Subject: Folding four-rotor spraying drone, 10 litres

Hello,

We supply complete spraying drones to small integrators, who sell them to farms under their own badge. They are asking for a folding four-rotor machine with a 10 litre tank, for plots too small or too wet for a tractor. We expect to take 1,000 a year. It should be a middle-priced product: sturdy, with nothing for show.

It must fly ten minutes from take-off with a full tank, on the 44.4 V, 16 Ah pack that our customers already charge in the field (166 x 216 x 110 mm, 4.2 kg), and draw no more than 3.3 kW in a loaded hover. Full thrust should be at least twice the loaded weight, for gusts and quick stops. Take-off mass may not exceed 30 kg.

It should treat an even band at least 2 m wide, and empty the tank in six minutes or less. Filling must be possible with the pack in place, and the pack must change by hand.

Ready to fly, it has to stand within 2.2 m square. One person packs it into a van: the arms fold without tools, and it then fits 800 mm square and 650 mm high. Spraying gear that sticks out further may be unbolted.

It works in spray mist, dust and fertiliser, is rinsed down every evening, and winters in sheds at down to -10 °C. Our integrators do their own repairs, so a damaged motor or a complete drive must be replaceable with hand tools and no soldering.

Please send us a design with your reasons, and tell us plainly where it is tight.

Regards,
Purchasing

The designer's answer:

**What ten litres asks of four rotors**

I budget 16 kg dry with the pack, plus 10 kg of liquid. Dry masses tend to grow, so I size the drives for 27.3 kg: 27.3 x 9.81 / 4 = 67 N a rotor in hover. Twice the weight means at least 134 N each; I take 150 N.

The pack gives 16 Ah x 44.4 V x 0.8 = 568 Wh. Ten minutes therefore allows about 3.4 kW, and the brief's 3.3 kW is the tighter limit. That settles the propeller. For equal thrust and efficiency, power falls as diameter grows.

**Layout choices**

| Question | Chosen | Rejected | Why it loses |
|---|---|---|---|
| Propeller | 30 inch | 24 inch | 3.3 x 30/24 = 4.1 kW, about 8 minutes |
| Tank | under the centre, pack on top of it | behind the body | 10 kg set 200 mm aft adds 10 N to each rear rotor |
| Nozzles | four on a boom, 600 mm apart | under the rotors | two lines 1.0 m apart give a 2.0 m band with no slack, and hoses cross the folding hinges |
| Arm fold | sideways, on a vertical pin | downward | a hard landing would try to open the hinge; with a vertical pin neither lift nor landing turns it |

Rotor axes lie 708 mm from the centre, so neighbours are 1,001 mm apart and the 762 mm discs clear each other by 239 mm.

**A hinge that carries lift but opens by hand**

At full thrust the hinge sees 150 N x 0.374 m = 56 N m. A 5 mm pin should not carry that as well as act as a pivot, so a fluted sleeve screws over both halves and wedges on a 3° cone 36 mm long. Another 5 mm of travel takes up 5 x 2 x tan 3° = 0.5 mm of wear and scatter on the diameter. The sleeve leaves its thread in under five turns, then slides clear.

All arms fold 134° the same way round, and each pod catches on a sprung hook on its neighbour's hinge. The hook is unfilled nylon, because it must bend. The pin is tightened on a ground steel tube, so the bushes keep their play however hard the bolt is pulled.

The inner arm is a 40 x 1.2 mm aluminium tube. At its outer body screw it carries at most 150 N x 0.567 m = 85 N m, or about 70 MPa with the hole taken off. The outer arm is a bought carbon tube, 38 x 1.5 mm.

**Drive and propeller**

| | Needed | Available |
|---|---|---|
| Torque in loaded hover | 2.5 N m at 2,760 rpm | 2.8 N m continuous, with its fan |
| Torque at full thrust | 5.5 N m at 4,100 rpm | 5.5 N m peak |
| Controller current | 72 A at the motor's limit | 80 A |

Direct drive needs no reducer. Two 6901 bearings carry the shaft, and a circlip under the lower one takes the thrust. Twelve air ways in the rotor cap draw air through the pod and windings. The controller is potted and the windings are enamelled, so this air may be damp.

Each blade pulls with an estimated 2.0 kN at full thrust. It swings on a steel bush let into both hub and plate, so the bolt inside takes no shear. Disc springs set the friction, and the blades fold for packing.

**Liquid and pack**

The tank's floor funnels to a sump with a low strainer. Four 110-015 tips pass about 2.2 L/min at 2.5 bar, and the bought 5 L/min diaphragm pump has ample reserve. The filler is at the nose, ahead of the pack. The pack rests on a plate with a rear lip, under one strap, and lifts over the lip to come out aft.

HDPE creeps under bolt load. The tank therefore hangs on bolts tightened through steel sleeves, and its inserts have flanges that take the clamping force.

Tank and pack hang on the leg sockets' flanges. At 4 mm these would reach an estimated 36 MPa in a full yaw command, which is close to fatigue strength. They are 6 mm thick, on M4 x 12 screws, which brings the bending down to 36 x (4/6)² = 16 MPa.

**Materials and processes at 1,000 a year**

| Pieces | Material | Process and what it asks |
|---|---|---|
| Body | PA6-GF30 | injection moulded with four slides; 3 mm walls, arm seats bored afterwards |
| Hinge halves, lock sleeves | PA6-GF30 | moulded; seats bored, lock threads cut |
| Leg sockets, tees, clamps | PA6-GF30 | moulded, with draft along the draw |
| Blades | carbon-filled nylon, PA6-CF30, round brass C360 | moulded round a turned bush |
| Canopy | ABS | vacuum formed; leaning sides |
| Inner tubes, legs, skids | aluminium 6061-T6 | sawn, jig drilled |
| Pod and its tube clamp | aluminium A380 | die cast, about 2° draft |
| Motor base, rotor cap | aluminium 6061-T6 | turned and drilled; the cap's air ways milled |
| Hub and hub plate | aluminium 6061-T6 | milled |
| Flux ring; rotor shaft | mild steel; stainless 303 | turned |
| Tank | HDPE | rotationally moulded; 3 mm wall, round edges |
| Deck, brackets, plates | aluminium 5052-H32 | laser cut, some bent |

Four arms and four drives multiply their small mouldings and castings to 4,000 or more, which carries the tools. The tank is a single large hollow piece, and rotational moulding suits it at 1,000.

Stators with their windings, magnets, controllers, bearings, pump, nozzles, carbon tubes and avionics are bought.

**Leads through folding arms**

Hover draws 3.3 kW / 44.4 V = 74 A; full thrust draws about 250 A. The main leads are 25 mm² with a 300 A anti-spark plug between the right legs. Two 12 AWG leads and a signal lead run inside each arm in a braided sleeve, with slack coiled in both tubes and rounded duct mouths at the hinge. Slit rubber seals close both ends.

**Assembly and repair**

The power board goes into the body first, then leg sockets, right legs, tank, left legs and skids. The finished arms follow, then boom, deck, avionics and canopy. Propellers go on after calibration, then the filler cap and the pack.

A motor comes off with four screws from below, lifts 70 mm and unplugs. For a whole drive, the canopy and deck come off, its leads are unplugged in the body, and the pod slides off its tube with them.

**Check against the brief**

- 10 L: an estimated 10.7 L to the brim; to be tested by filling.
- Ten minutes: 568 Wh / 3.3 kW = 10.3 minutes; to be tested.
- Hover power: 4 x 2.5 N m x 289 rad/s = 2.9 kW at the shafts, about 3.3 kW from the pack. This is on the limit: pump and electronics take 2.1 A x 44.4 V = 0.1 kW of it, so motors and controllers must reach 2.9 / 3.2 = 90 %. To be tested; if they fall short, mass must come off or the propellers grow.
- Thrust: 600 N against 268 N by calculation, or 2.2 times. It takes the motors' whole peak torque near their top speed, so it is to be tested, also with the pack's voltage sagging.
- Take-off mass: 26 kg by the budget and 27.3 kg as sized, against 30 kg; not shown until the first aircraft is weighed.
- Band: width met, 4 x 0.6 = 2.4 m; evenness to be tested.
- Emptying: met, 10 / 2.2 = 4.5 minutes.
- Filling with the pack in place, and pack change by hand: met; the filler lies ahead of the pack, which rises 8 mm to clear its lip and has 17 mm.
- Ready to fly: met, about 1.83 m across the boom and 1.76 m over the propellers.
- Packed: met, about 720 mm square with the boom unbolted and the blades laid along the arms, and 554 mm high at the antenna.
- Arms without tools: met.
- -10 °C: the steel magnet ring is pressed 0.04 mm tight on aluminium, which shrinks more than steel by 11e-6 x 86 x 30 = 0.03 mm from 20 °C. At nominal size only 0.01 mm is left, backed by retaining compound; to be tested, like the rest. Pump and lines must be drained before frost.
- Mist, dust, fertiliser and rinsing: to be tested. Ammonium fertiliser attacks brass, so the hose fittings, bushes and inserts must stand it or change: fittings and inserts to stainless steel, bushes to tin bronze, since stainless would gall on the stainless sleeves inside them.
- Repair without soldering: met.
- Middle price: not costed; parts and tools must be priced before release.

**Where it is tight**

- Where law stops at 25 kg, a 17 kg aircraft may lift only 8 L. Please tell us where it will fly.
- The motors have no torque in reserve at full thrust, which also sits at the pack fuse's 250 A. It is for seconds only. At their limit the motors could draw 4 x 72 = 288 A, and a blown fuse drops the aircraft. The controllers must therefore be held to 62 A each, and the fuse's time-current curve checked.
- In glass-filled nylon the blade neck would see an estimated 65 to 70 MPa at full thrust, against a strength of 100, and about 30 in hover, against a fatigue strength of 35 to 40. A thrown blade can hurt someone, so the blades are moulded in carbon-filled nylon, which is stronger and costs more. It is also stiffer: the blades cone less under lift, and their necks bend harder. The neck's margin in it still has to be worked out, and may ask for a thicker neck than the model has. Flutter is not settled either, so a first blade needs a spin test.
- The arm feeds have no fuses, since a blown one would drop the aircraft. Only the pack's fuse guards a shorted lead, and it has to be worked out that 12 AWG lasts until that opens. There is no contactor: stopping means disarming by radio, then unplugging. So that nobody reaches between turning propellers for the plug, the flight controller is set to land and disarm by itself when the radio link fails; this has to be tested.

I will not release the design until the blade neck's margin and the pack fuse's are worked out, a first blade has stood its spin test, and the landing on a lost link has been tested.

design.py (build123d, millimetres) builds the pieces and their assembly, and ends with product, the parts list, where each made piece names the folder of its shop programs. Its other words: bodies: what moves as one, the first standing still; joins: how the copies of a body hold; joints: a tree, each at 0 in the pose drawn; stops: copies that meet at the end of a range; cables: drawn only; order: each copy with the way it comes from, and how far; show: about six seconds of the product at work; slings: cloth or cord fast to two bodies; limbs: a latch, tab or flap that bends as part of its piece; carries: the load of its use; yearly: how many are made in a year; spec: the ratings, loads, sizes and flows of such a product; drives: what moves each axis; tools: tool points with their payload; balances: it walks, flies, swims or balances. Part 1 of 5:

FILE: design.py
"""Folding four-rotor spraying drone, 10 litres, with a four-nozzle boom. The nose points to -y."""

import functools
import math

from build123d import *


VOLTS = 44.4
DRAFT = 0.6  # least draft of the mouldings, degrees
CAST_DRAFT = 2  # die castings
SHUT_OFF = 5  # where steel shuts on steel
SEAT_PLAY = 0.2  # a tube in its socket, or in a slit clamp before that is drawn shut
FIT_PLAY, LEAD_IN = 0.04, 0.4  # a turned spigot in its bore, and the chamfer at the bore's mouth
CLEAR = {3: 3.4, 4: 4.5, 5: 5.5, 6: 6.6}  # clearance holes, ISO 273
INSERT_L = 6  # brass heat-set inserts M3 and M4 in the nylon, in holes of d + 1
WASHERS = {3: (3.2, 7, 0.5), 5: (5.3, 10, 1)}  # ISO 7089: bore, outside, thickness
WIDE_WASHERS = {4: (4.3, 12, 1), 6: (6.4, 18, 1.6)}  # ISO 7093
WIDE_HOLE = {4: 5.6, 6: 8}  # under wide washers: they forgive the 1 % by which the tank's shrinkage scatters
LIP, SLIT, GRIP_L = 4, 2, 14  # each lip of a slit clamp, the gap between them, and the parallel middle of its bore

# Arms. In an arm's own frame x runs outward, z is up and the fold goes toward -y.
ARM_Z = 455
REACH = 708  # centre to rotor axis
ARMS = {"front right": 315, "rear right": 45, "rear left": 135, "front left": 225}
PROP_ANGLES = (44, 135.5, 42, 123.5)
SPINS = (-1, 1, -1, 1)  # 1: anticlockwise from above
INNER_D, INNER_WALL, INNER_FROM = 40, 1.2, 93
OUTER_D, OUTER_WALL, OUTER_L = 38, 1.5, 320
POWER_LEAD_D, SIGNAL_LEAD_D, LOOM_D = 4.2, 2.5, 10  # 12 AWG, the throttle lead, and the braided sleeve round all three
ARM_LEADS = [(POWER_LEAD_D, -2.4, -1.2), (POWER_LEAD_D, 2.4, -1.2), (SIGNAL_LEAD_D, 0, 2.2)]  # plus, minus and throttle: diameter and place in the loom
COIL_R, COIL_PITCH, COILS = 11.5, 86, ((-170, 1), (38, 3))  # the loom's slack: start from the hinge's face and turns, in each tube
SEAL_L, SEAL_LIP = 10, 1.3  # rubber seals round the leads at both ends of an arm, and how far the bore presses their two lips
ROOT_SCREWS = ((101, -1), (141, 1))  # from the centre, below and above: each draws the tube onto the face that lift presses it on
ROOT_SEAT, ROOT_PAD_D = 23.2, 9  # flat seats for their washers
RIVET_D, RIVET_HEAD_D, RIVET_SUNK, RIVET_L, RIVET_THREAD = 5, 5.8, 0.2, 8, 4.5  # countersunk M3 rivet nuts in the inner tube
POP_D, POP_HOLE_D, POP_HEAD_D, POP_SEAT, POP_GRIP = 4, 4.1, 8.4, 22.3, 5  # a blind rivet clocks the outer tube in the hinge
HINGE_POP_X = 29
POD_PIN_X, POD_PIN_SEAT, POD_PIN_BOSS_D = -68, 24, 10  # the tip of an M4 screw clocks the pod on the tube, so that a drive comes off with its leads
COLLAR_D, COLLAR_L, COLLAR_RIBS = 53, 15, 44

# Hinge, from the face where its halves meet
HINGE_X = 334
PIVOT = (-9, -31)
FOLD = 134
SOCKET_D, SOCKET_FROM = 45.2, -87
BLOCK_L, BLOCK_H, BLOCK_SIDES, BLOCK_WALL = 18, 49, (-23, 27), 3
CHEEK, HINGE_GAP = 4.5, 0.2
DUCT_D, DUCT_ROUND = 30, 2.2  # the cables' way through body and hinge
HINGE_SCREWS = (-66, -38)
TONGUE_L, NOSE_D, SLEEVE_BORE, TONGUE_FLARE = 50, 42.2, 46.4, 1.5  # the half shell that the sleeve covers
CONE_D, CONE_ANGLE, CONE_FROM, TAKE_UP = 46.8, 3, 14, 5  # the sleeve wedges on it, and can take up 0.5 of scatter and wear on the diameter
CONE_LANDS, CONE_END = ((CONE_FROM, 17), (21, 24)), 39  # the outer half bears on two narrow lands at the foot of its cone and on its end
LOCK_D, LOCK_PITCH, LOCK_FROM, LOCK_TO = 46, 3, 53, 71  # lock thread, cut instead of moulded
LOCK_TURNS, LOCK_ROOT_D = 14, 42.75
TAIL_D, TAIL_TO, OUTER_FROM = 42, 73, 4
KNUCKLE_D, KNUCKLE_H, GROOVES, GROOVE_PITCH, GROOVE_W, GROOVE_DEPTH = 15, 39.4, 5, 7, 3.4, 1.7
PIN_D, SPACER_D, SPACER_WALL, SPACER_PLAY = 5, 8, 1.2, 0.05  # the pivot's bolt is tightened to 4 N m on a ground steel tube, on which bushes and knuckle turn
BUSH_D, BUSH_PRESS, BUSH_Z, BUSH_SEAT, BUSH_FLANGE_D, BUSH_FLANGE_T, PIVOT_FLOAT = 10, 0.08, 19.9, 24.25, 13, 1, 0.1
LUG_POCKETS, LUG_POCKET_ANGLE, LUG_POCKET_R, LUG_POCKET_DEPTH, LUG_RIM = (68, 90, 112), 13, (9, 22), 1.2, 2  # a fan of ribs behind each bush
SLEEVE_D, SLEEVE_END_D, SLEEVE_FROM, SLEEVE_GRIP, SLEEVE_THREAD_TO, SLEEVE_TO = 59, 50, 12, 53, 73, 81
FLUTES, FLUTE_FROM, FLUTE_D, FLUTE_DEPTH = 30, 22, 4, 1.2
REST_W, REST_T, REST_SCREWS, REST_TOP = 14, 4, (13, -13), 22
HOOK_FROM, HOOK_R, HOOK_T, HOOK_TIP, HOOK_TIP_T = -16, 9.6, 3.2, (57, -22.1), 2  # the rest's sprung hook: where it leaves the strap, its bowl, and the crest of its tip
HOOK_BEND = 4  # it bends where it leaves the strap, and lets a folded arm go at about 15 N

# Motor pod, from the rotor axis at the height of the arm's axis
POD_D, POD_WALL, POD_BOTTOM, POD_TOP = 86, 2.2, -17, 7
FIN_T, FIN_H, FIN_PITCH, FINS = 2, 5, 7, 7
NECK_FROM, NECK_TO, NECK_WALL, NECK_SWELL = -94, -47, 3, 1.2  # the wall swells toward the ears
WEB_W, WEB_R, WEB_WALL, WEB_ROOF, WEB_RISE_X, WEB_RISE_R, WEB_EDGE = 53, 50, 2.4, -7, -44, 90, 2  # the web sweeps from the ears into the pod, and deepens to the pod's floor; it is cored from below
CABLE_WAY, HOOD_W = (8, 11), 32  # half widths of the way into the pod, and the cap's hood over it
EAR_Y, EAR_T, EAR_SCREWS, CLAMP_GAP = 25.5, 4.5, (-88, -79), 0.3  # the screws close the gap, which limits the squeeze on the tube
EAR_W, EAR_RAMP, EAR_DEPTH = 57, 24, 8  # the ears run out into the neck's sides; the lower ones are as deep as the web there
MOTOR_PCD, MOTOR_SEAT_Z = 73, -18.5  # four M3 screws from below
POD_LAMP_X, POD_LAMP_D = 32, 10
INLET_W, INLETS = 4.5, [(s * y, length) for s in (1, -1) for y, length in ((26.5, 23), (33, 19))]  # air slots in the floor, which also drain it: y and length
INLET_X = -5
ESC_SIZE, ESC_X = (58, 40, 11), -4
PHASE_PLUG, PHASE_PLUG_H, PHASE_SOCKET_AT, PHASE_SOCKET_L = (20, 8.4), 12, (20, 4, 1), 13  # the motor's plug lies on the controller
PHASE_PITCH, PHASE_LOOP_R = 4.4, 19  # its leads loop round the shaft, which lets the motor rise 70 mm while it is plugged
CATCH_Y, CATCH_Z, CATCH_T, CATCH_SPAN, BUTT_Z = 52, -23.7, 2.6, (-12, 4), -27  # under the pod, a rib drops behind the hook's tip and a wall butts against it

# Motor: 81 x 20 stator in an 89 mm bell
MOTOR_D, MOTOR_TOP = 89, 46.5
BASE_D, BASE_TOP, TOWER_D, TOWER_TOP, TOWER_STEP_D, TOWER_LAND_D = 88, 11.5, 32, 36.5, 38, 21
WINDOWS, WINDOW_D, WINDOW_R, LEAD_WINDOW, LEAD_BUSH_BORE = 8, 17, 29, 2, 14  # air windows in the base; the three phases pass a grommet in one of them
STATOR_D, STATOR_Z, STATOR_H, SLOTS, POLES = 81, 16, 20, 36, 42
RING_ID, RING_Z, RING_TOP, MAGNET_T = 86, 12.5, 41.8, 2
RING_PRESS = 0.04  # the flux ring is pressed on the cap's spigot, wetted with retaining compound, so the aluminium doesn't shrink away from it in frost
CAP_WEB_Z, CAP_BOSS_D, CAP_LID_T, CAP_EDGE = 39.3, 15.5, 1.7, 0.5
FAN_WAYS, FAN_WAY_W, FAN_FROM = 12, 12, 27  # the cap is a centrifugal fan: it draws air through pod and stator, and throws it out under its lid
SHAFT_D, SHAFT_PRESS, SHAFT_END, PILOT_D, PILOT_H, PILOT_DEPTH = 12, 0.04, 3.5, 16, 2.5, 3
SHAFT_BORE, SHAFT_BORE_L, SHAFT_PLAY = 7, 38, 0.03  # it slides into its bearings by hand
BEARING_D, BEARING_W, BEARING_SEAT_D = 24, 6, 23.99  # 6901 in an M7 seat
CLIP_GROOVE_D, CLIP_GROOVE_W, CLIP_T = 11.5, 1.1, 1  # DIN 471 12 x 1; the rotor has 0.1 of end float

# Propeller, 30 inch: 67 N at 2,760 rpm and 2.5 N m with a full tank, 150 N at 4,100 rpm and 5.5 N m
PROP_D, PIVOT_R = 762, 40
HUB_W, HUB_FLANGE_D, HUB_FLANGE_T, HUB_WEB_Z, HUB_BAR_Z = 22, 42, 3, 8, 13
HUB_NUT_Z, HUB_NUT_FROM = 9, 27  # each end of the bar is relieved for a lock nut
HUB_PCD, HUB_SCREW_ANGLES = 34, (60, 120, 240, 300)
POST_X, POST_L, POST_R, POST_THREAD = 19.5, 8, 2, 11
HUB_PLATE_W, HUB_PLATE_T, PLATE_RIM_T, PLATE_SPINE_W, PLATE_WAIST, PLATE_WAIST_R = 26, 4.5, 2.5, 13, 15, 30
EYE_D, EYE_T, EYE_FACE_D, EYE_RIM_T, SHANK_W, SHANK_T = 28, 10, 23, 4, 22, 6.4  # at full thrust eye and neck carry the blade's 2.0 kN of pull and its bending; the neck's margin is still to be worked out
EYE_BUSH_D, EYE_COLLAR_D, EYE_COLLAR_T = 13, 20, 2  # its moulded-in bush, whose collar keys it and keeps the nylon's wall even
BLADE_PIN_D, BLADE_PIN_PLAY, BLADE_BUSH_BORE, SPIGOT_L, SPIGOT_EDGE = 10, 0.04, 6.2, 1.5, 0.2  # the blade's bush is let into hub and plate, so its bolt (8 N m) takes no shear
WASHER_D, WASHER_T = 22, 1
DISC_D, DISC_BORE, DISC_T, DISC_FREE = 20, 10.2, 0.5, 1.15  # DIN 2093 C, two in series
DISC_GAP = 1.9  # they press a blade with 165 N, and with 100 to 210 N over the stack's 0.2 of scatter each way
BLADE_FOLD, BLADE_BOLT_HOLE_D = 114.5, 6.4
# From the blade's bolt: place, leading edge, trailing edge, thickness, pitch angle, and how far the flat shank has grown into the aerofoil.
# The thickness still has to be proved in carbon-filled nylon
BLADE = [(16, SHANK_W / 2, -SHANK_W / 2, SHANK_T, 0, 0), (23, 11.8, -12.4, 6.4, 4, 0.2), (33, 14, -19.5, 6.3, 13, 0.65), (47, 16.3, -28, 6.2, 19, 1), (70, 18, -31.5, 6, 21, 1),
         (105, 19, -30, 5.6, 20, 1), (160, 18.5, -26.5, 5, 17, 1), (220, 16, -22, 4.2, 14, 1), (280, 12.5, -16, 3.3, 11, 1), (322, 9, -12, 2.6, 10, 1),
         (334, 6.5, -10.7, 2.3, 10, 1), (PROP_D / 2 - PIVOT_R, 2.5, -9.5, 2, 10, 1)]
BLADE_SHARES, BLADE_FULLNESS = [0, 0.1, 0.25, 0.5, 0.75, 1], [0.42, 0.83, 1, 0.76, 0.36, 0]  # the aerofoil along its chord, behind its round nose
BLADE_TAIL, EYE_CROWN = 0.7, 1.6  # thickness of the trailing edge, and the rounding of the shank's edges

# Body, from its underside
BELLY_Z, BODY_H, BODY_WALL, BODY_DRAFT, BODY_CHINE, BODY_TUCK = 408, 75, 3, 1.5, 19, 14
BODY_PLAN = [(53, -179), (135, -97), (122, -18), (122, 6), (135, 84), (53, 166)]  # right half of the rim
WELL, RIB_H, RIB_T = 88, 70, 1.6  # the eight-sided well's half width
LEAD_BAY = 24  # half width of a bay of the well, in which the main leads turn down outboard of the battery
RIB_KNEES = [(48, -128), (-48, -128), (60, 116), (-60, 116)]  # the cross ribs turn here, and meet the arm sockets squarely
RIBS = [((0, -89), (0, -128)), ((0, 89), (0, 116)), RIB_KNEES[:2], RIB_KNEES[2:], *[((x, y), (math.copysign(WELL, x), math.copysign(WELL, y))) for x, y in RIB_KNEES],
        *[((-89, y), (-125, y)) for y in (-22, 14)], *[((86.5, y), (125, y)) for y in (-LEAD_BAY, LEAD_BAY)],
        *[((s * 32, a), (s * 32, b)) for s in (1, -1) for a, b in ((-89, -128), (89, 116))]]
TUNNEL_D, TUNNEL_POCKET, POCKET_H, SADDLES = 45.6, 20.6, 35.2, (109, 133)
HATCH, COVER, COVER_T, COVER_SCREW_R = 52, 66, 2.5, 59  # half widths under the well
COVER_GASKET_T, COVER_GAP, COVER_STOP_D, WEEP_D = 2, 1.3, 6.4, 2  # stops round the screws set the foam's squeeze
DECK_POSTS, DECK_SIZE = [(x, y) for x in (28, -28) for y in (72, -72)], (96, 162, 1.5)
GROMMETS, GROMMET_D = [(x, y) for x in (97, -77) for y in (-11, 11)], 16  # lugs and plugs pass the bare holes
MAIN_LEAD_D, MAIN_BEND_R = 10, 31  # 25 mm2
PUMP_LEADS, SENSOR_LEADS = [(4.5, 0, -1.5), (2, 0, 3)], [(3, 1.5, -2.4), (2.5, 2, 2), (3, -2.4, 0.6)]  # diameter and place in their grommets
EYE_Z, LAMP_X, LAMP_D, LENS_D, NOSE_SCREW_X = 55, 37, 20, 14, 18
AERIAL_Y, AERIAL_Z, AERIAL_D = -6, 60, 9
TAIL_LAMP_D = 16

# Distribution board, on the cover
BOARD, BOARD_T, BOARD_LIFT, BOARD_SCREW_R = 50, 2.4, 8, 43
MOTOR_SOCKET_R, MAIN_STUDS, STUD_W, STUD_PINS, STUD_PITCH, STUD_HOLE_D = 40, [(13, -11), (13, 11)], 16, 6, 2.54, 1.5
SMALL_SOCKETS = [(-22, -13), (-22, 0), (-22, 13)]  # pump, power module, camera
XT90, XT30, MAIN_PLUG, SIGNAL_PLUG = (21, 10), (10.2, 5.2), (34, 18), (8, 4.4)  # housings
XT90_PITCH, XT90_HOLE_D, MAIN_POLE_Y, COAX_D = 11, 6, 8.5, 4
PLUG_IN, MAIN_PLUG_IN, SIGNAL_PLUG_IN = 7, 14, 4  # how far a plug enters
PLUG_SHROUD, PLUG_GRIP = 0.8, 0.04  # the socket's wall round it, and how tight it sits

# Canopy, from its lower edge
SEAL_T, SEAL_W, SEAL_SQUEEZE = 4, 6, 1.3
CANOPY_Z = BELLY_Z + BODY_H + SEAL_T - SEAL_SQUEEZE
CANOPY_T, SKIRT_LEAN, SHELF_H, DOME_ROUND = 2.1, 20, 12, 14
DOME = [(52, -186, -3), (138, -98, -5), (120, -8, -3), (50, 160, -4), (58, -120, 17), (74, -62, 26), (78, -6, 29), (76, 42, 26), (54, 108, 13)]
SPINE_R, SPINE_H, SPINE_Y, SPINE_W, SPINE_FLANK = 400, 55, -4, 103, 42
# screw seats: place, height, and the wall there, which the draw thins least near the crown
CANOPY_SEATS = [(s * x, y, z, t) for s in (1, -1) for x, y, z, t in ((68, -142, 18.5, CANOPY_T), (113, -58, 22.3, 2.4), (116, 48, SHELF_H, CANOPY_T), (72, 130, SHELF_H, CANOPY_T))]
CANOPY_SCREWS = [seat[:3] for seat in CANOPY_SEATS]
CANOPY_HOLE_D = 4  # wide enough for the scatter of the body's posts over 300 mm

# Landing gear
TUBE_D, TUBE_WALL = 20, 1.2
SKID_X, SKID_Z, SKID_L, FOAM_D, FOAM_L, FOAM_END = 250, 19, 480, 38, 162, 8
LEG_Y, LEG_LEAN, LEG_L = 60, 21, 397
TEE_D, TEE_L, TEE_H, TEE_SEAT, TEE_BOLT = 25.2, 44, 42, 13, 30
FOOT_D, FOOT_L, FOOT_T, FOOT_BOLT = 26, 46, 6, 32  # leg socket
BOLT_SEAT, BOLT_GRIP = 10, 28  # flat seats for the cross bolts of tees and sockets
FOOT_SCREWS = [(x, y) for x in (4, -30) for y in (24, -24)]
GUSSET_X, GUSSET_T, GUSSET_H = 9, 3, 28  # they flank the socket's outer screws, on which tank and battery hang
CLAMP_D, CLAMP_L, CLAMP_TAB, CLAMP_W, CLAMP_SCREW_X, CLAMP_EAR_X, CLAMP_EARS = 26, 22, 4.4, 22, -29, 17, (2, 14)
LIMITER_D, LIMITER_BORE, LIMITER_HEAD_D, LIMITER_HEAD_T, TAB_HOLE_D = 9, 6.4, 14, 1.5, 9.5  # steel sleeves take the preload of the M6 bolts (5 N m) off the plastics
PLUG_Z, PLUG_BAR_W, PLUG_BAR_X, PLUG_BAR_T = 355, 16, 8, 4  # the web lies outboard, which keeps the socket out of the battery's way
TIE_Z = (200, 150)

# Tank, from the floor. It is drawn as a core with sharp edges, which TANK_ROUND covers all over; the places of its corners are the core's.
TANK_WALL, TANK_ROUND, TANK_HOLLOW = 3, 8, 5  # wall, and radii of its edges and its inside corners
LEDGE_Z, TANK_TOP, TANK_BOTTOM, CHIN_Z, BAY_Z = 216, 282, 108, 200, 258
TANK_NOSE_Y, TANK_NOSE_R, TANK_NOSE_ARC = -196, 61, 130  # round about the filler; from there each cheek sweeps out to the plan's first corner
TANK_PLAN = [(140, -131), (154, -98), (154, 116), (112, 170)]  # right half
RAMP, RAMP_R, DECK_W, FLANK_SLOPE = (-136, -96), 20, 128, 30  # the deck rises to the shoulders between these y, and falls away to both sides
SHOULDER_CORNER, SHOULDER_TURN, SHOULDER_LEAN, VALLEY_R = (118, -99), 33, 33, 50  # each shoulder's front faces outward, leans back and blends into the deck's flank
SIDE_WALL_X, SIDE_WALL_LEAN, SIDE_FLARE_Y, SIDE_FLARE = 133, 10, -74, 20  # the side stands back over the ledge for the clamps, and flares out to the shoulder's front
TAIL_BAND, TAIL_LEAN = (196, 214), 15
OUTLET_Y, SUMP_W, SUMP_END, FLOOR_SLOPE, FLOOR_END = -40, 52, -18, 15, 128  # the floor funnels to a sump; the pump hangs on its gentlest face, the rear one
CHIN_SLOPE, BILGE_SLOPE, JOWL_AT, JOWL_SLOPES = 25, 32, (60, -206, 184), (26, 18)  # the floor's front, its sides, and the facet under each cheek, across and along
FILLER_Y, FILLER_Z, FILLER_TILT, FILLER_D = -197, 258, 8, 88
BAY_W, BAY_FROM, NOTCH_W, NOTCH_Z, RECESS_DRAFT = 180, -113, 62, 254, 5
SHOULDER_POINTS = [(x, y) for x in (106, -106) for y in (62, -62)]
PLATE_SCREWS = [(x, y) for x in (60, -60) for y in (80, -80)]
CHIN_SCREWS = [(s * x, y) for s in (1, -1) for x, y in ((28, 34), (44, 64), (38, 100))]  # along the chin's slope
LEDGE_T, LEDGE_HOLE_D, LEDGE_FILL, SCOOP_X, SCOOP_L = 22, 10, 0.8, 130, 152  # the tank hangs on four sleeved bolts in closed holes of its ledge, with a scoop on each side for the nuts
# The tank's inserts are closed, and what they hold bears on their flanges, so that no preload pulls on the HDPE.
# They are melted into closed pockets instead of being moulded in
FLANGED_INSERTS, INSERT_FLOOR, INSERT_TIP = {4: (10, 1, 7, 10), 6: (13, 1.5, 9.5, 11)}, 1.5, 1.2  # by thread: flange, its thickness, body, length
PUMP_Y, PUMP_DROP = 78, 36
PUMP_SCREWS = [(x, y) for x in (30, -30) for y in (36, -36)]
OUTLET_D, OUTLET_DROP, BOSS_H = 22, 26, 8
STRAINER_H, STRAINER_ROWS = 12, (4.7, 8.2)  # it draws from the lowest 7 mm of the sump
G38_D, G38_PITCH = 16.66, 1.337  # pipe thread G3/8, ISO 228
NECK_D, NECK_H, NECK_FLANGE_D, NECK_FLANGE_T = 110, 27, 118, 3
NECK_PITCH, NECK_TURNS, NECK_THREAD_Z, NECK_ROOT_D, NECK_LIP_D = 4, 2, 13.5, 106.8, 106  # the filler's coarse moulded thread
RIDGE_W, RIDGE_FLANK, RIDGE_PLAY, CAP_BORE, CAP_RIDGE_H, CAP_SEAT_Z = 2.8, 30, 0.02, 110.4, 1, -5  # the cap strips off its core, and the gasket holds the flanks together
LID_D, LID_H, LID_WALL, LID_LOBES, VENT_D, VENT_H = 118, 22, 3, 12, 22, 5
BREATHER_D, BREATHER_HEAD_D = 12, 27
GASKET_T, GASKET_SQUEEZE = 2, 0.4  # at the outlet
LID_GASKET_T, LID_GASKET_SQUEEZE, LID_GASKET_BORE, LID_GASKET_GRIP = 3, 1, 94, 0.8  # foam, which a hand's 2 N m seats
TETHER_W, TETHER_T, TETHER_R, TETHER_OUT, TETHER_EYE_D = 15, 2, 8, 70, 22.8
TETHER_LUG = (26, 50, 60)  # at the strap's foot: width, and from and to

# Battery
BATTERY_SIZE, PLATE_SIZE, PAD_T, STRAP_W, STRAP_T = (166, 216, 110), (168, 216, 1.6), 5, 40, 1.5
PLATE_LIP_H, PLATE_BEND_R, PLATE_CORNER_R, BATTERY_PLAY = 15, 2, 10, 1  # the lip keeps the pack from sliding out aft
PAD_SIZE, PAD_WINDOW, PAD_R, PAD_HOLE_D = (158, 208), (100, 140), 8, 16

# Boom
BOOM_D, BOOM_Y, BOOM_Z, BOOM_TILT = 16, -306, 232, 45  # the two clamps set how far the nozzles aim forward
NOZZLE_PITCH, HOSE_D, HOSE_DROP = 600, 6, 22
BOOM_CLAMP_X, BOOM_CLAMP_W, BOOM_SCREW_Y, HANGER_X, HANGER_W, HANGER_SLEEVE = 114, 16, 19, 53, 16, 28
SHELF_L, SHELF_T, SHELF_R, SHELF_WEB_Y, SHELF_FRONT_Y = 250, 3, 3, -267, -294
SHELF_TONGUE = [(50, 112), (58, 64), (58, 16)]  # its right half, along the chin's slope
PORT_X, FITTING_L, FITTING_THREAD, RELEASE_L, HOSE_IN = 11, 16.5, 5, 2.5, 14.5  # push-in fitting M6 for 6 mm tube

# Satellite antenna, height radar and flow meter
MAST_X, MAST_Y, MAST_D, MAST_FOOT, MAST_L, PUCK_D, PUCK_H = 204, -9, 16, 27, 56, 66, 16
RADAR_Z, RADAR_AT, RADAR_SIZE = 106, (-132, -112), (130, 62, 20)
# Three bars reach in from a rail between the left legs to a second one, which carries the radar and the flow meter. It first resonates above the 137 Hz at which the blades pass at full thrust.
RADAR_BAR_W, RADAR_BAR_T, RADAR_RAIL_X, RADAR_LUG_D, RADAR_FILLET = 10, 8, -141, 16, 4
RADAR_SCREWS, UNIT_THREAD_L = [(RADAR_RAIL_X, y) for y in (-92, -126)], 10
METER_Y, METER_SCREWS = 44, (16, -16)

# Sizes that follow from those above
AXIS_H = ARM_Z - BELLY_Z
INNER_L = HINGE_X - BLOCK_L - INNER_FROM
TUBE_END = HINGE_X + OUTER_FROM + OUTER_L - REACH  # of the outer tube, from the rotor axis
FOLDED_POD = (Vector(REACH - HINGE_X, 0) - Vector(PIVOT)).rotate(Axis.Z, -FOLD) + Vector(PIVOT) + Vector(HINGE_X, 0)  # a folded arm's rotor axis, in the arm's frame
SPACER_L = 2 * (BUSH_SEAT + BUSH_FLANGE_T + PIVOT_FLOAT)
PIN_SEAT = SPACER_L / 2 + WASHERS[PIN_D][2]
HUB_H = HUB_BAR_Z + 2 * WASHER_T + EYE_T + DISC_GAP
BLADE_BUSH_L = HUB_H - HUB_BAR_Z + 2 * SPIGOT_L  # the blade's bolt is tightened on it
LEG_SEAT = (BELLY_Z - SKID_Z) / math.cos(math.radians(LEG_LEAN)) - TEE_SEAT - LEG_L
LID_Z = NECK_H + LID_GASKET_T - LID_GASKET_SQUEEZE  # underside of the cap's crown, over the tank's deck
BOOM_L = 3 * NOZZLE_PITCH + 22
SHELF_Z = BOOM_Z - LIP - SLIT / 2
LEAN = Plane.XY.rotated((0, -LEG_LEAN, 0))  # z up a right-hand leg, x outward
FILLER = Plane(Pos(0, FILLER_Y, FILLER_Z) * Rot(FILLER_TILT, 0, 0))
FLOOR = Plane(Pos(0, SUMP_END, TANK_BOTTOM + TANK_ROUND) * Rot(FLOOR_SLOPE, 0, 0) * Pos(0, (PUMP_Y - SUMP_END) / math.cos(math.radians(FLOOR_SLOPE)), -TANK_ROUND))  # over the pump
CHIN = Plane(Pos(0, SHELF_WEB_Y, CHIN_Z) * Rot(-CHIN_SLOPE, 0, 0))  # under the tank's nose
UP, DOWN = (0, 0, 1), (0, 0, -1)


def tan(angle):
    return math.tan(math.radians(angle))


def polar(r, angle):
    return r * math.cos(math.radians(angle)), r * math.sin(math.radians(angle))


def cone(x):
    """Radius of the lock's cone, x along the arm from the hinge's face."""
    return CONE_D / 2 + (TONGUE_L - x) * tan(CONE_ANGLE)


def leg_x(z):
    return SKID_X - (z - SKID_Z) * tan(LEG_LEAN)


def polygon(points, plane=Plane.XY, r=0):
    """A sketch through the points, its corners rounded by r."""
    if sum(a[0] * b[1] - b[0] * a[1] for a, b in zip(points, [*points[1:], points[0]])) < 0:
        points = points[::-1]
    with BuildSketch(plane) as sketch:
        Polygon(*points, align=None)
        if r:
            fillet(sketch.vertices(), r)
    return sketch.sketch


def rectangle(x0, x1, y0, y1, plane=Plane.XY, r=0):
    return polygon([(x0, y0), (x1, y0), (x1, y1), (x0, y1)], plane, r)


def octagon(half, plane=Plane.XY, r=0):
    return polygon([polar(half / math.cos(math.pi / 8), 22.5 + 45 * k) for k in range(8)], plane, r)


def level(z):
    return Plane.XY.offset(z)


def peg(at, way, d, length, draft=0):
    """A round feature from a point along a direction, which narrows by its draft."""
    plane = Plane(at, z_dir=way)
    return Solid.make_cone(d / 2, d / 2 - length * tan(draft), length, plane) if draft else Solid.make_cylinder(d / 2, length, plane)


def drill(holes):
    """Cuts holes (mouth, direction, diameter, depth) in the part that is being built."""
    add([peg(*hole) for hole in holes], mode=Mode.SUBTRACT)


def cored(hole):
    """The drafted core that leaves a little to cut in a tube's seat."""
    at, way, d, depth = hole
    return at, way, d - 0.2, depth, DRAFT


def lead_in(hole):
    at, way, d, _ = hole
    return at, way, d + 1.2, 1.6, 30


def tube_seat(hole, cut):
    """A blind seat as cut to size or as cored, with its lead-in."""
    return [hole if cut else cored(hole), lead_in(hole)]


def turn_z(profile, mode=Mode.ADD):
    """Revolves (radius, z) points about z."""
    revolve(polygon(profile, Plane.XZ), Axis.Z, mode=mode)


def turn_x(profile, arc=360, start=0, mode=Mode.ADD):
    """Revolves (x, radius) points about x, from the angle start (0 is +y, 90 is +z)."""
    revolve(polygon(profile, Plane.XY.rotated((start, 0, 0))), Axis.X, arc, mode=mode)


def clamp_bore(middle, axis, tube_d, reach):
    """A slit clamp's bore: parallel where it grips, and opening beyond that toward both ends."""
    d, half = tube_d + SEAT_PLAY, GRIP_L / 2
    flares = [(middle + way * half, way, d, reach, -2) for way in (axis, -axis) if reach > half + 1]
    return [(middle - axis * reach, axis, d, 2 * reach), *flares]


def slit_clamp(plane, tube_d, wall, width, reach):
    """A ring about the plane's z with two lips along its x, drafted both ways from the plane; its bore has a lead-in at each end."""
    for way in (plane.z_dir, -plane.z_dir):
        add(peg(plane.origin, way, tube_d + 2 * wall, width / 2, DRAFT))
    extrude(rectangle(0, reach, -LIP - SLIT / 2, LIP + SLIT / 2, plane, 1), width / 2, both=True, taper=DRAFT)
    drill(clamp_bore(plane.origin, plane.z_dir, tube_d, width / 2))
    drill([lead_in((plane.origin + way * width / 2, -way, tube_d + SEAT_PLAY, width)) for way in (plane.z_dir, -plane.z_dir)])
    extrude(rectangle(0, reach + 1, -SLIT / 2, SLIT / 2, plane), width / 2 + 1, both=True, taper=-DRAFT, mode=Mode.SUBTRACT)


def swell(half, r, sides=(1, -1)):
    """The hull of points and their mirror images, grown by r: flat facets with round edges."""
    with BuildPart() as hull:
        ConvexPolyhedron([(s * x, y, z) for x, y, z in half for s in sides])
        offset(amount=r, kind=Kind.ARC)
    return hull.part


# Body and canopy


def rim_corners(inset):
    points = [Vector(p) for p in BODY_PLAN + [(-x, y) for x, y in BODY_PLAN[::-1]]]
    inward = [(b - a).normalized().rotate(Axis.Z, 90) for a, b in zip(points, points[1:] + points[:1])]
    corners = [p + (m + n) * (inset / (1 + m.dot(n))) for p, m, n in zip(points, inward[-1:] + inward[:-1], inward)]
    return [(p.X, p.Y) for p in corners]


def body_plan(inset, z, r=8):
    """The rim's outline, set in and drawn at height z."""
    return polygon(rim_corners(inset), level(z), r)


def wall_in(z):
    """How far the body's side lies inside its rim at height z."""
    return (BODY_H - z) * tan(BODY_DRAFT)


@functools.cache
def body_form(wall=0, top=BODY_H):
    """The body's outside, or what lies one wall inside it: a drafted band over a chamfered belly."""
    tuck = (BODY_TUCK - wall_in(BODY_CHINE)) / BODY_CHINE
    chine = BODY_CHINE + wall * 0.3
    with BuildPart() as form:  # built rim down, then turned over
        extrude(body_plan(wall_in(top) + wall, -top, 8 - wall), top - wall, taper=BODY_DRAFT)
        extrude(body_plan(wall_in(chine) + wall - (top - chine) * tuck, -top, 0), top, taper=math.degrees(math.atan(tuck)), mode=Mode.INTERSECT)
        mirror(about=Plane.XY, mode=Mode.REPLACE)
    return form.part


def pillar(x, y, z, flats, height):
    """An eight-sided post, or its core, with one degree of draft."""
    with BuildPart() as post:
        extrude(octagon(flats / 2, Plane((x, y, z))), height, taper=1)
    return post.part


def tunnel(d, start):
    """The arch that holds an arm's tube, along x from start."""
    with BuildPart() as arch:
        with BuildSketch(Plane.YZ.offset(start)):
            with BuildLine():
                foot = d / 2 + (AXIS_H + 1) * tan(DRAFT)
                Polyline((d / 2, AXIS_H), (foot, -1), (-foot, -1), (-d / 2, AXIS_H))
                ThreePointArc((-d / 2, AXIS_H), (0, AXIS_H + d / 2), (d / 2, AXIS_H))
            make_face()
        extrude(amount=100, dir=(1, 0, 0))
    return arch.part


def facet(angle):
    """From the centre to the body's face at an arm, at the height of its axis."""
    x, y = BODY_PLAN[0] if angle > 180 else BODY_PLAN[-1]
    return (x + abs(y)) / math.sqrt(2) - wall_in(AXIS_H)


def arm_socket(angle):
    """An arm's arch, with a cove where it meets the body's side."""
    side = Plane((facet(angle) - BODY_WALL, 0, AXIS_H), x_dir=(0, 1, 0), z_dir=(1, 0, -tan(BODY_DRAFT)))
    with BuildPart() as socket:
        extrude(rectangle(-COLLAR_D / 2, COLLAR_D / 2, -2 * AXIS_H, COLLAR_D / 2, side), BODY_WALL)
        add(tunnel(TUNNEL_D, WELL + 1))
        fillet([edge for edge in socket.edges(Select.NEW).filter_by(side) if abs(side.to_local_coords(edge @ 0.5).Z) < 1 and (edge @ 0.5).Z > 0], BODY_WALL / 2)
    return socket.part.rotate(Axis.Z, angle)


def under_arm(x, y):
    return abs(abs(x) - abs(y)) / math.sqrt(2) < TUNNEL_POCKET


def on_wall(x, y, z, angle):
    """A place on the body's drafted side, with x along the wall and z out of it; angle is the way it faces."""
    out = Vector(*polar(1, angle))
    return Plane(Vector(x, y, z) - out * wall_in(z), x_dir=out.rotate(Axis.Z, 90), z_dir=out + Vector(0, 0, -tan(BODY_DRAFT)))


NOSE = on_wall(0, BODY_PLAN[0][1], EYE_Z, 270)
TAIL = on_wall(0, BODY_PLAN[-1][1], EYE_Z, 90)
FLANKS = [on_wall(s * BODY_PLAN[2][0], AERIAL_Y, AERIAL_Z, a) for s, a in ((1, 0), (-1, 180))]
FOOT_BOSSES = [(s * (leg_x(BELLY_Z) + x), t * LEG_Y + s * y) for s in (1, -1) for t in (-1, 1) for x, y in FOOT_SCREWS]
COVER_SCREWS = [polar(COVER_SCREW_R, a) for a in (0, 90, 180, 270)]
POSTS = [(x, y, CANOPY_Z - BELLY_Z + z - t) for x, y, z, t in CANOPY_SEATS] + [(x, y, RIB_H) for x, y in DECK_POSTS]
ROOT_HOLES = [((*polar(r, a), AXIS_H + side * ROOT_SEAT), (0, 0, -side), CLEAR[3], 5) for a in ARMS.values() for r, side in ROOT_SCREWS]
BODY_HOLES = [
    *[(wall.from_local_coords((x, 0, 1)), -wall.z_dir, d, BODY_WALL + 2) for wall, x, d in (
        (NOSE, LAMP_X, LAMP_D), (NOSE, -LAMP_X, LAMP_D), (NOSE, 0, LENS_D), (NOSE, NOSE_SCREW_X, CLEAR[3]), (NOSE, -NOSE_SCREW_X, CLEAR[3]),
        (TAIL, 0, TAIL_LAMP_D), (FLANKS[0], 0, AERIAL_D), (FLANKS[1], 0, AERIAL_D))],
    *ROOT_HOLES]
ARM_SEATS = [((*polar(facet(a) + 0.6, a), AXIS_H), (*polar(-1, a), 0), INNER_D + SEAT_PLAY, facet(a) + 0.6 - INNER_FROM) for a in ARMS.values()]


def make_body(drilled=True):
    pads = [peg(at, way, ROOT_PAD_D, 2.5, -2) for at, way, _, _ in ROOT_HOLES]
    with BuildPart() as inside:  # the well, its ribs, the posts and the four arm sockets
        extrude(octagon(WELL + 2.8, level(1)), RIB_H - 1, taper=DRAFT)
        extrude(octagon(WELL + 0.1, level(RIB_H)), -RIB_H, taper=DRAFT, mode=Mode.SUBTRACT)
        extrude(rectangle(WELL - 5, WELL + 5, -LEAD_BAY, LEAD_BAY), RIB_H, mode=Mode.SUBTRACT)
        half = RIB_T / 2 + RIB_H * tan(DRAFT)
        ribs = [rectangle(0, math.dist(a, b) + 0.6, -half, half, Plane((*a, 1), x_dir=Vector(b) - Vector(a), z_dir=UP)).face() for a, b in RIBS]
        extrude(ribs, RIB_H - 2, taper=DRAFT)
        add([peg((x, y, 1), UP, 2 * half + 0.8, RIB_H - 2, DRAFT) for x, y in RIB_KNEES])
        add([arm_socket(a) for a in ARMS.values()] + [pillar(x, y, 1, 12.4, top - 1) for x, y, top in POSTS])
        add(pads)
        add([peg((x, y, 1), UP, 8.5, 10, 1) for x, y in COVER_SCREWS] + [peg((x, y, 1), UP, 10, 11, 1) for x, y in FOOT_BOSSES if not under_arm(x, y)])
        add(body_form(BODY_WALL / 2, 2 * BODY_H), mode=Mode.INTERSECT)
    with BuildPart() as pockets:  # each socket is a closed shell, cored from below between two ribs and the bosses for the legs
        half = TUNNEL_POCKET + AXIS_H * tan(DRAFT)
        for a in ARMS.values():
            under = level(-1).rotated((0, 0, a))
            extrude(rectangle(INNER_FROM + 0.2, facet(a) - BODY_WALL - 0.6, -half, half, under, 1.5), POCKET_H + 1, taper=DRAFT)
            extrude([rectangle(x - 1.6, x + 1.6, -30, 30, under.offset(AXIS_H)).face() for x in SADDLES], -AXIS_H - 1, taper=DRAFT, mode=Mode.SUBTRACT)
        add([peg((0, 0, AXIS_H), (*polar(1, a), 0), TUNNEL_D, facet(a)) for a in ARMS.values()] + pads, mode=Mode.SUBTRACT)
        add([peg((x, y, AXIS_H), DOWN, 10, AXIS_H + 2, DRAFT) for x, y in FOOT_BOSSES if under_arm(x, y)], mode=Mode.SUBTRACT)
    with BuildPart() as body:
        add(body_form())
        with BuildPart(mode=Mode.SUBTRACT) as room:
            add(body_form(BODY_WALL, BODY_H + 1))
            fillet(room.edges().filter_by_position(Axis.Z, 0, 1.5 * BODY_CHINE), BODY_WALL / 2)
        add(inside.part)
        add(pockets.part, mode=Mode.SUBTRACT)
        drill([*[hole for seat in ARM_SEATS for hole in tube_seat(seat, drilled)], *[((*polar(WELL - 3, a), AXIS_H), (*polar(1, a), 0), DUCT_D, 10) for a in ARMS.values()],
               *[((x, y, 0), UP, 5, INSERT_L + 2) for x, y in FOOT_BOSSES], *[((x, y, 0), UP, 4, INSERT_L + 2) for x, y in COVER_SCREWS],
               *[((x, y, top), DOWN, 4, INSERT_L + 2) for x, y, top in POSTS], *[((x, y, 0), UP, GROMMET_D, BODY_WALL) for x, y in GROMMETS]])
        add([pillar(x, y, 0, 8, top - INSERT_L - 1) for x, y, top in POSTS], mode=Mode.SUBTRACT)  # posts and tall bosses are hollow
        drill([((x, y, INSERT_L + 2), UP, 4.8, AXIS_H - INSERT_L, DRAFT) for x, y in FOOT_BOSSES if under_arm(x, y)])
        extrude(octagon(HATCH, r=6), BODY_WALL, mode=Mode.SUBTRACT)
        if drilled:
            drill(BODY_HOLES)
    return body.part


@functools.cache
def canopy_form(wall=0, foot=0):
    """The canopy's outside, or what lies one wall inside it, from z = foot."""
    with BuildPart() as spine:
        crown, half = SPINE_H - wall, SPINE_W / 2 - wall * tan(SPINE_FLANK / 2)
        flare = 40 / tan(SPINE_FLANK)
        section = polygon([(-half, crown), (half, crown), (half + flare, crown - 40), (-half - flare, crown - 40)], Plane.XZ.offset(-SPINE_Y), 6 - wall)
        axis = Axis((0, SPINE_Y, SPINE_H - SPINE_R), (1, 0, 0))
        revolve(section.rotate(axis, -30), axis, 60)
        extrude(rectangle(-62 + wall, 62 - wall, -220, 220, level(-60)), 130, mode=Mode.INTERSECT)
    inset = lambda z: z * tan(SKIRT_LEAN) + wall / math.cos(math.radians(SKIRT_LEAN))
    with BuildPart() as shelf:
        loft([body_plan(inset(z), z, 8 - wall) for z in (foot, SHELF_H - wall)], ruled=True)
        fillet(shelf.edges().group_by(Axis.Z)[-1], 4 - wall)
    with BuildPart() as form:
        add([swell(DOME + [(40, -60, -20), (40, 60, -20)], DOME_ROUND - wall), spine.part])
        loft([body_plan(inset(z) + 0.4, z, 8 - wall) for z in (3, SPINE_H + 5)], ruled=True, mode=Mode.INTERSECT)
        add(shelf.part)
        add([peg((x, y, z - t * wall / CANOPY_T), UP, 7 + 2 * wall * tan(20), 12, -40) for x, y, z, t in CANOPY_SEATS if z > SHELF_H], mode=Mode.SUBTRACT)  # dimples for the screws
    return form.part


CANOPY_HOLES = [((x, y, z + 1), DOWN, CANOPY_HOLE_D, CANOPY_T + 3) for x, y, z in CANOPY_SCREWS]


def make_canopy():
    with BuildPart() as canopy:
        add(canopy_form())
        add(canopy_form(CANOPY_T, -1), mode=Mode.SUBTRACT)
        drill(CANOPY_HOLES)
    return canopy.part


SEAL_EDGES = [(-0.5, 8.5), (SEAL_W - 0.5, 3)]  # outside and inside: inset from the rim, corner radius


def make_canopy_seal():
    with BuildPart() as seal:
        for (inset, r), mode in zip(SEAL_EDGES, (Mode.ADD, Mode.SUBTRACT)):
            extrude(body_plan(inset, 0, r), SEAL_T, mode=mode)
    return seal.part


BOARD_SCREWS = [polar(BOARD_SCREW_R, a) for a in (0, 90, 180, 270)]


def make_board_cover():
    """z = 0 is the belly's underside."""
    face, pilot = level(-COVER_GAP), COVER_GAP + 2.5
    with BuildPart() as cover:
        extrude(octagon(COVER, face, 8), -COVER_T, taper=2)
        extrude(octagon(HATCH - 0.3, face, 6), pilot, taper=2)  # pilot in the hatch
        extrude(octagon(HATCH - 2, face.offset(pilot), 4), -pilot, taper=2, mode=Mode.SUBTRACT)
        add([peg((x, y, -COVER_GAP), UP, 6.4, BOARD_LIFT + COVER_GAP, 1) for x, y in BOARD_SCREWS])
        add([peg((x, y, -COVER_GAP), UP, COVER_STOP_D, COVER_GAP, 2) for x, y in COVER_SCREWS])
        drill([((x, y, BOARD_LIFT), DOWN, 2.3, BOARD_LIFT + 0.5) for x, y in BOARD_SCREWS])
        drill([((x, y, 0), DOWN, CLEAR[3], COVER_GAP + COVER_T) for x, y in COVER_SCREWS] + [((0, 0, 0), DOWN, WEEP_D, COVER_GAP + COVER_T)])
    return cover.part


COVER_GASKET_EDGES, COVER_GASKET_HOLE_D = [(COVER, 8), (HATCH, 6)], COVER_STOP_D + 0.6  # outside and inside: half width, corner radius


def make_cover_gasket():
    with BuildPart() as gasket:
        for (half, r), mode in zip(COVER_GASKET_EDGES, (Mode.ADD, Mode.SUBTRACT)):
            extrude(octagon(half, r=r), COVER_GASKET_T, mode=mode)
        drill([((x, y, 0), UP, COVER_GASKET_HOLE_D, COVER_GASKET_T) for x, y in COVER_SCREWS])
    return gasket.part


def make_power_board():
    with BuildPart() as board:
        extrude(octagon(BOARD), BOARD_T)
        with BuildSketch() as holes:
            with Locations(*BOARD_SCREWS):
                Circle(1.6)
            with PolarLocations(MOTOR_SOCKET_R, 4, 45), GridLocations(0, XT90_PITCH, 1, 2):  # XT90 pins
                Circle(XT90_HOLE_D / 2)
            with Locations(*SMALL_SOCKETS), GridLocations(5, 0, 2, 1):  # XT30 pins
                Circle(0.9)
            with Locations(*MAIN_STUDS), GridLocations(STUD_PITCH, STUD_PITCH, STUD_PINS, STUD_PINS):  # pins of the terminals
                Circle(STUD_HOLE_D / 2)
        extrude(holes.sketch, BOARD_T, mode=Mode.SUBTRACT)
    return board.part


def make_deck():
    width, length, thickness = DECK_SIZE
    with BuildPart() as deck:
        with BuildSketch():
            RectangleRounded(width, length, 12)
            with Locations(*DECK_POSTS):
                Circle(CLEAR[3] / 2, mode=Mode.SUBTRACT)
            with GridLocations(width - 20, 60, 2, 2):
                SlotOverall(36, 9, rotation=90, mode=Mode.SUBTRACT)
        extrude(amount=thickness)
    return deck.part


# Arms

INNER_TUBE_HOLES = [
    *[((x - INNER_FROM, 0, side * INNER_D / 2), (0, 0, -side), RIVET_D, 4) for x, side in ROOT_SCREWS],
    *[((HINGE_X + x - INNER_FROM, *polar(INNER_D / 2, a)), (0, *polar(-1, a)), RIVET_D, 4) for a in (0, 90, 180, 270) for x in HINGE_SCREWS]]
RIVET_SINK_D = RIVET_HEAD_D + 2 * RIVET_SUNK


def tube(d, wall, length, holes=()):
    """A length of tube along x, from 0."""
    with BuildPart() as part:
        with BuildSketch(Plane.YZ):
            Circle(d / 2)
            Circle(d / 2 - wall, mode=Mode.SUBTRACT)
        extrude(amount=length)
        if holes:
            drill(holes)
    return part.part


def make_inner_tube():
    sinks = [(at, way, RIVET_SINK_D, 1, 45) for at, way, _, _ in INNER_TUBE_HOLES]
    return tube(INNER_D, INNER_WALL, INNER_L, INNER_TUBE_HOLES + sinks)


def make_outer_tube():
    """Both its holes are drilled in one jig, which sets the rotor's axis upright."""
    r = OUTER_D / 2
    return tube(OUTER_D, OUTER_WALL, OUTER_L, [((HINGE_POP_X - OUTER_FROM, -r, 0), (0, 1, 0), POP_HOLE_D, 3), ((OUTER_L + POD_PIN_X - TUBE_END, 0, -r), UP, POP_HOLE_D, 3)])


def make_lead_seal(bore):
    """A slit rubber insert that closes a bore round an arm's leads, along x from 0."""
    with BuildPart() as seal:
        r = bore / 2 - 1
        lips = [p for x in (SEAL_L / 4, 3 * SEAL_L / 4) for p in ((x - 1.5, r), (x - 1.2, r + 1 + SEAL_LIP), (x + 1.2, r + 1 + SEAL_LIP), (x + 1.5, r))]
        turn_x([(0, 0), (0, r), *lips, (SEAL_L, r), (SEAL_L, 0)])
        drill([((0, y, z), (1, 0, 0), d, SEAL_L) for d, y, z in ARM_LEADS])
    return seal.part

def make_root_collar():
    bore, r = INNER_D / 2 - 0.5, COLLAR_D / 2
    with BuildPart() as collar:
        turn_z([(bore + 3, 0), (r, 0), (r - 0.5, COLLAR_L - 5), (r - 3, COLLAR_L), (bore, COLLAR_L), (bore, COLLAR_L - 8)])
        fillet(collar.edges().filter_by(GeomType.CIRCLE).sort_by(SortBy.RADIUS)[-3:-1], 2)
        with BuildSketch():  # grooves between its ribs
            with PolarLocations(r, COLLAR_RIBS):
                Circle(1.1)
        extrude(amount=COLLAR_L, mode=Mode.SUBTRACT)
    return collar.part


HINGE_HOLES = [((x, *polar(SOCKET_D / 2, a)), (0, *polar(-1, a)), CLEAR[3], 4) for a in (0, 90, 180, 270) for x in HINGE_SCREWS]
HINGE_SEAT = ((SOCKET_FROM, 0, 0), (1, 0, 0), INNER_D + SEAT_PLAY, -BLOCK_L - SOCKET_FROM)
PIVOT_HOLE = ((*PIVOT, BLOCK_H / 2 + 1), DOWN, BUSH_D, BLOCK_H + 2)


def duct_mouth(x, way):
    """Rounds the edge that the loom slides over as the arm folds; the duct opens toward way."""
    r, start = DUCT_D / 2 - 0.3 + DUCT_ROUND, x - way * DUCT_ROUND
    with BuildSketch() as trumpet:
        add(rectangle(start, x + way * 0.1, 0, r))
        with Locations((start, r)):
            Circle(DUCT_ROUND, mode=Mode.SUBTRACT)
    revolve(trumpet.sketch, Axis.X, mode=Mode.SUBTRACT)


def lug_pockets(plane):
    """The fan of pockets behind a bush."""
    near, far = LUG_POCKET_R
    with BuildSketch(plane) as fan:
        with Locations(PIVOT):
            for angle in LUG_POCKETS:
                a, b = angle - LUG_POCKET_ANGLE / 2, angle + LUG_POCKET_ANGLE / 2
                Polygon(polar(near, a), polar(far, a), polar(far, b), polar(near, b), align=None)
            Rectangle(BLOCK_L - 2 * LUG_RIM, 2 * far, mode=Mode.INTERSECT)
        fillet(fan.vertices(), 0.6)
    return fan.sketch


def make_inner_hinge(drilled=True):
    top, middle = BLOCK_H / 2, -BLOCK_L / 2
    gap, inner = top - CHEEK, BLOCK_L / 2 - BLOCK_WALL
    with BuildPart() as pockets:  # they leave the cheeks, the cable duct, a web and the bosses for the rest
        for side in (1, -1):
            extrude(rectangle(middle - inner, middle + inner, -gap, gap, Plane.XZ.offset(-side * 1.2), 1), 30, dir=(0, side, 0), taper=-DRAFT)
        extrude(rectangle(-BLOCK_L, 0, -1.2, 1.2, Plane.XZ), 32, both=True, taper=DRAFT, mode=Mode.SUBTRACT)
        drill([((-BLOCK_L, 0, 0), (1, 0, 0), DUCT_D + 5, BLOCK_L)])
        add([peg((middle, 0, z), (0, 1, 0), 7.8, 32, DRAFT) for z in REST_SCREWS], mode=Mode.SUBTRACT)
    with BuildPart() as hinge:
        for side, reach in ((1, BLOCK_SIDES[1]), (-1, BLOCK_L / 2 - PIVOT[1])):
            extrude(rectangle(-BLOCK_L, 0, -top, top, Plane.XZ, 1.5), reach, dir=(0, side, 0), taper=DRAFT)
        with BuildSketch(level(-top)):  # round ends of the two lugs
            with Locations(PIVOT):
                Rectangle(2 * BLOCK_L, BLOCK_L, align=(Align.CENTER, Align.MAX))
                Circle(BLOCK_L / 2, mode=Mode.SUBTRACT)
        extrude(amount=BLOCK_H, mode=Mode.SUBTRACT)
        fork = gap - (BLOCK_SIDES[0] + 1.2) * tan(DRAFT)
        extrude(rectangle(-BLOCK_L - 2, 2, -fork, fork, Plane.XZ.offset(-BLOCK_SIDES[0])), 20, taper=-DRAFT, mode=Mode.SUBTRACT)
        add(pockets.part, mode=Mode.SUBTRACT)
        turn_x([(SOCKET_FROM, 0), (SOCKET_FROM, SOCKET_D / 2 - 0.5), (SOCKET_FROM + 0.5, SOCKET_D / 2), (1 - BLOCK_L, SOCKET_D / 2), (1 - BLOCK_L, 0)])
        outside, inside = cone(CONE_FROM), NOSE_D / 2
        turn_x([(-2.6, inside), (-2.4, outside + TONGUE_FLARE), (0.6, outside + TONGUE_FLARE), (3 * TONGUE_FLARE, outside), (CONE_FROM, outside),
                (TONGUE_L - 1, cone(TONGUE_L - 1)), (TONGUE_L, cone(TONGUE_L) - 0.5), (TONGUE_L, inside)], 180, -90)
        for way in (1, -1):  # the button between the screws
            add(peg((sum(HINGE_SCREWS) / 2, 0, way * (SOCKET_D / 2 - 1.5)), (0, 0, way), 14, 2.6, 30))
        drill([*tube_seat(HINGE_SEAT, drilled), ((-BLOCK_L - 1, 0, 0), (1, 0, 0), DUCT_D, BLOCK_L + 1, DRAFT)])
        duct_mouth(0, 1)
        drill([((middle, BLOCK_SIDES[1], z), (0, -1, 0), 4, 13) for z in REST_SCREWS])
        for side in (1, -1):
            extrude(lug_pockets(level(side * (BUSH_SEAT - LUG_POCKET_DEPTH))), 2 * LUG_POCKET_DEPTH, dir=(0, 0, side), mode=Mode.SUBTRACT)
        if drilled:
            drill([*HINGE_HOLES, PIVOT_HOLE])
    return hinge.part


TAIL_SEAT = ((TAIL_TO, 0, 0), (-1, 0, 0), OUTER_D + SEAT_PLAY, TAIL_TO - OUTER_FROM)
KNUCKLE_HOLE = ((*PIVOT, KNUCKLE_H / 2), DOWN, SPACER_D, KNUCKLE_H)
HINGE_POP_HOLE = ((HINGE_POP_X, -POP_SEAT, 0), (0, 1, 0), POP_HOLE_D, POP_GRIP - 1)
GROOVE_FLOOR = Plane.XZ.offset(KNUCKLE_D / 2 - GROOVE_DEPTH - PIVOT[1])


def make_outer_hinge(drilled=True):
    face, bore, x, y = HINGE_GAP, (OUTER_D + SEAT_PLAY) / 2, *PIVOT
    with BuildPart() as hinge:
        turn_x([(face, 0), (face, NOSE_D / 2), (TONGUE_L + 0.4, NOSE_D / 2), (TONGUE_L + 1, LOCK_D / 2), (LOCK_TO, LOCK_D / 2), (LOCK_TO, TAIL_D / 2),
                (TAIL_TO - 1, TAIL_D / 2), (TAIL_TO, TAIL_D / 2 - 0.5), (TAIL_TO, 0)])
        start, end = CONE_LANDS[0][0] - 1, TONGUE_L + 1.2
        lands = [p for a, b in CONE_LANDS for p in ((a - 0.3, POP_SEAT), (a, cone(a)), (b, cone(b)), (b + 0.3, POP_SEAT))]
        turn_x([(start, bore), *lands, (CONE_END - 1, POP_SEAT), (CONE_END, cone(CONE_END)), (end, cone(end)), (end, bore)], 178, 91)  # the cone's other half, opposite the tongue
        for way in (UP, DOWN):
            add(peg((x, y, 0), way, KNUCKLE_D, KNUCKLE_H / 2, DRAFT))
        back = SLEEVE_FROM - TAKE_UP - 1
        web = [(x + 4, y - 4.4), (back, y + 2.5), (back, -8), (face + 0.2, -8), (face + 0.2, y + 6.4), (x + 4, y + 1.4)]
        extrude(polygon(web, r=1), KNUCKLE_H / 2 - 0.5, both=True, taper=DRAFT)
        with BuildSketch(GROOVE_FLOOR):
            with Locations((x, 0)), GridLocations(0, GROOVE_PITCH, 1, GROOVES):
                Rectangle(KNUCKLE_D, GROOVE_W)
        extrude(amount=GROOVE_DEPTH + 1, taper=-2, mode=Mode.SUBTRACT)
        drill([*tube_seat(TAIL_SEAT, drilled), ((0, 0, 0), (1, 0, 0), DUCT_D, OUTER_FROM)])
        duct_mouth(face, -1)
        drill([KNUCKLE_HOLE, HINGE_POP_HOLE] if drilled else [cored(((x, y, way * KNUCKLE_H / 2), (0, 0, -way), SPACER_D, KNUCKLE_H / 2)) for way in (1, -1)])
    return hinge.part


SLEEVE_THREAD_FROM, SLEEVE_LIP = LOCK_FROM + TAKE_UP, TAIL_TO + TAKE_UP
CONE_TO = TONGUE_L + (CONE_D - SLEEVE_BORE) / 2 / tan(CONE_ANGLE)


def make_lock_sleeve(turned=True):
    """Along z, which lies along the arm. Its thread drives its cone over both halves of the hinge, and squeezes the tongue on the nose."""
    r, lean, lip, root, bore = SLEEVE_D / 2, 1, OUTER_D / 2 + 0.3, LOCK_ROOT_D / 2, SLEEVE_BORE / 2
    neck, mouth, start = r - (SLEEVE_GRIP - SLEEVE_FROM) * tan(lean), SLEEVE_FROM + 0.6, SLEEVE_THREAD_FROM
    inside = [(root, SLEEVE_THREAD_TO), (LOCK_D / 2, SLEEVE_THREAD_TO), (LOCK_D / 2, start), (bore, start), (bore, CONE_TO), (cone(mouth), mouth)] if turned else [
        (root - 0.1, start + 0.2), (bore - 0.3, start - 0.2), (bore - 0.2, CONE_TO), (cone(mouth) - 0.2, mouth + 0.2)]
    with BuildPart() as sleeve:
        turn_z([(cone(mouth) + 0.6, SLEEVE_FROM), (r, SLEEVE_FROM), (neck, SLEEVE_GRIP), (neck - 2, SLEEVE_GRIP + 6), (SLEEVE_END_D / 2, SLEEVE_TO - 1.5), (SLEEVE_END_D / 2 - 1.2, SLEEVE_TO),
                (lip, SLEEVE_TO), (lip + 0.1, SLEEVE_LIP), (root - 0.5 * (not turned), SLEEVE_LIP), *inside])
        flute = peg((r - (FLUTE_FROM - SLEEVE_FROM) * tan(lean) + FLUTE_D / 2 - FLUTE_DEPTH, 0, FLUTE_FROM), (-tan(lean), 0, 1), FLUTE_D, SLEEVE_TO)
        add([flute.rotate(Axis.Z, 360 * k / FLUTES) for k in range(FLUTES)], mode=Mode.SUBTRACT)
    return sleeve.part


def make_pivot_bush():
    """Its flange lies on the lug, and its inner end is the knuckle's thrust face."""
    bore, r, flange, seat = SPACER_D / 2, (BUSH_D + BUSH_PRESS) / 2, BUSH_FLANGE_D / 2, BUSH_SEAT - BUSH_Z
    with BuildPart() as bush:
        turn_z([(bore, 0), (r - 0.3, 0), (r, 0.3), (r, seat), (flange, seat), (flange, seat + BUSH_FLANGE_T), (bore, seat + BUSH_FLANGE_T)])
    return bush.part


def make_pivot_spacer():
    return ring(SPACER_D - 2 * SPACER_WALL, SPACER_D - SPACER_PLAY, SPACER_L)


REST_HOLES = [((0, BLOCK_SIDES[1] + REST_T, z), (0, -1, 0), CLEAR[3], REST_T) for z in REST_SCREWS]


def make_arm_rest():
    """A strap that curves out into a hook. The rib under the neighbour's folded pod rides over its tip, and lies behind it."""
    back, front = BLOCK_SIDES[1], BLOCK_SIDES[1] + REST_T
    with BuildPart() as rest:
        with BuildSketch(Plane.YZ) as side:
            with BuildLine():
                upper = CenterArc((front + HOOK_R, HOOK_FROM), HOOK_R, 180, 90)
                crest = TangentArc(upper @ 1, HOOK_TIP, tangent=(1, 0))
                under = crest @ 1 + (crest % 1).rotate(Axis.Z, -90) * HOOK_TIP_T
                TangentArc(HOOK_TIP, under, tangent=crest % 1)
                lower = CenterArc((back + HOOK_R + HOOK_T, HOOK_FROM), HOOK_R + HOOK_T, 180, 90)
                TangentArc(lower @ 1, under, tangent=(1, 0))
                Polyline(lower @ 0, (back, REST_TOP), (front, REST_TOP), upper @ 0)
            make_face()
            fillet(side.vertices().sort_by_distance((front, REST_TOP))[0], REST_T / 2)
        extrude(amount=REST_W / 2, taper=DRAFT)
        mirror(about=Plane.YZ)
        drill(REST_HOLES)
    return rest.part


MAST_CLAMP = Plane((0, 0, 0), x_dir=(0, *polar(1, 20)), z_dir=(1, 0, 0))
MAST_CLAMP_SCREW = INNER_D / 2 + 8


def clamp_hole(plane, x, d=3):
    return plane.from_local_coords((x, LIP + SLIT / 2, 0)), -plane.y_dir, CLEAR[d], 2 * LIP + SLIT
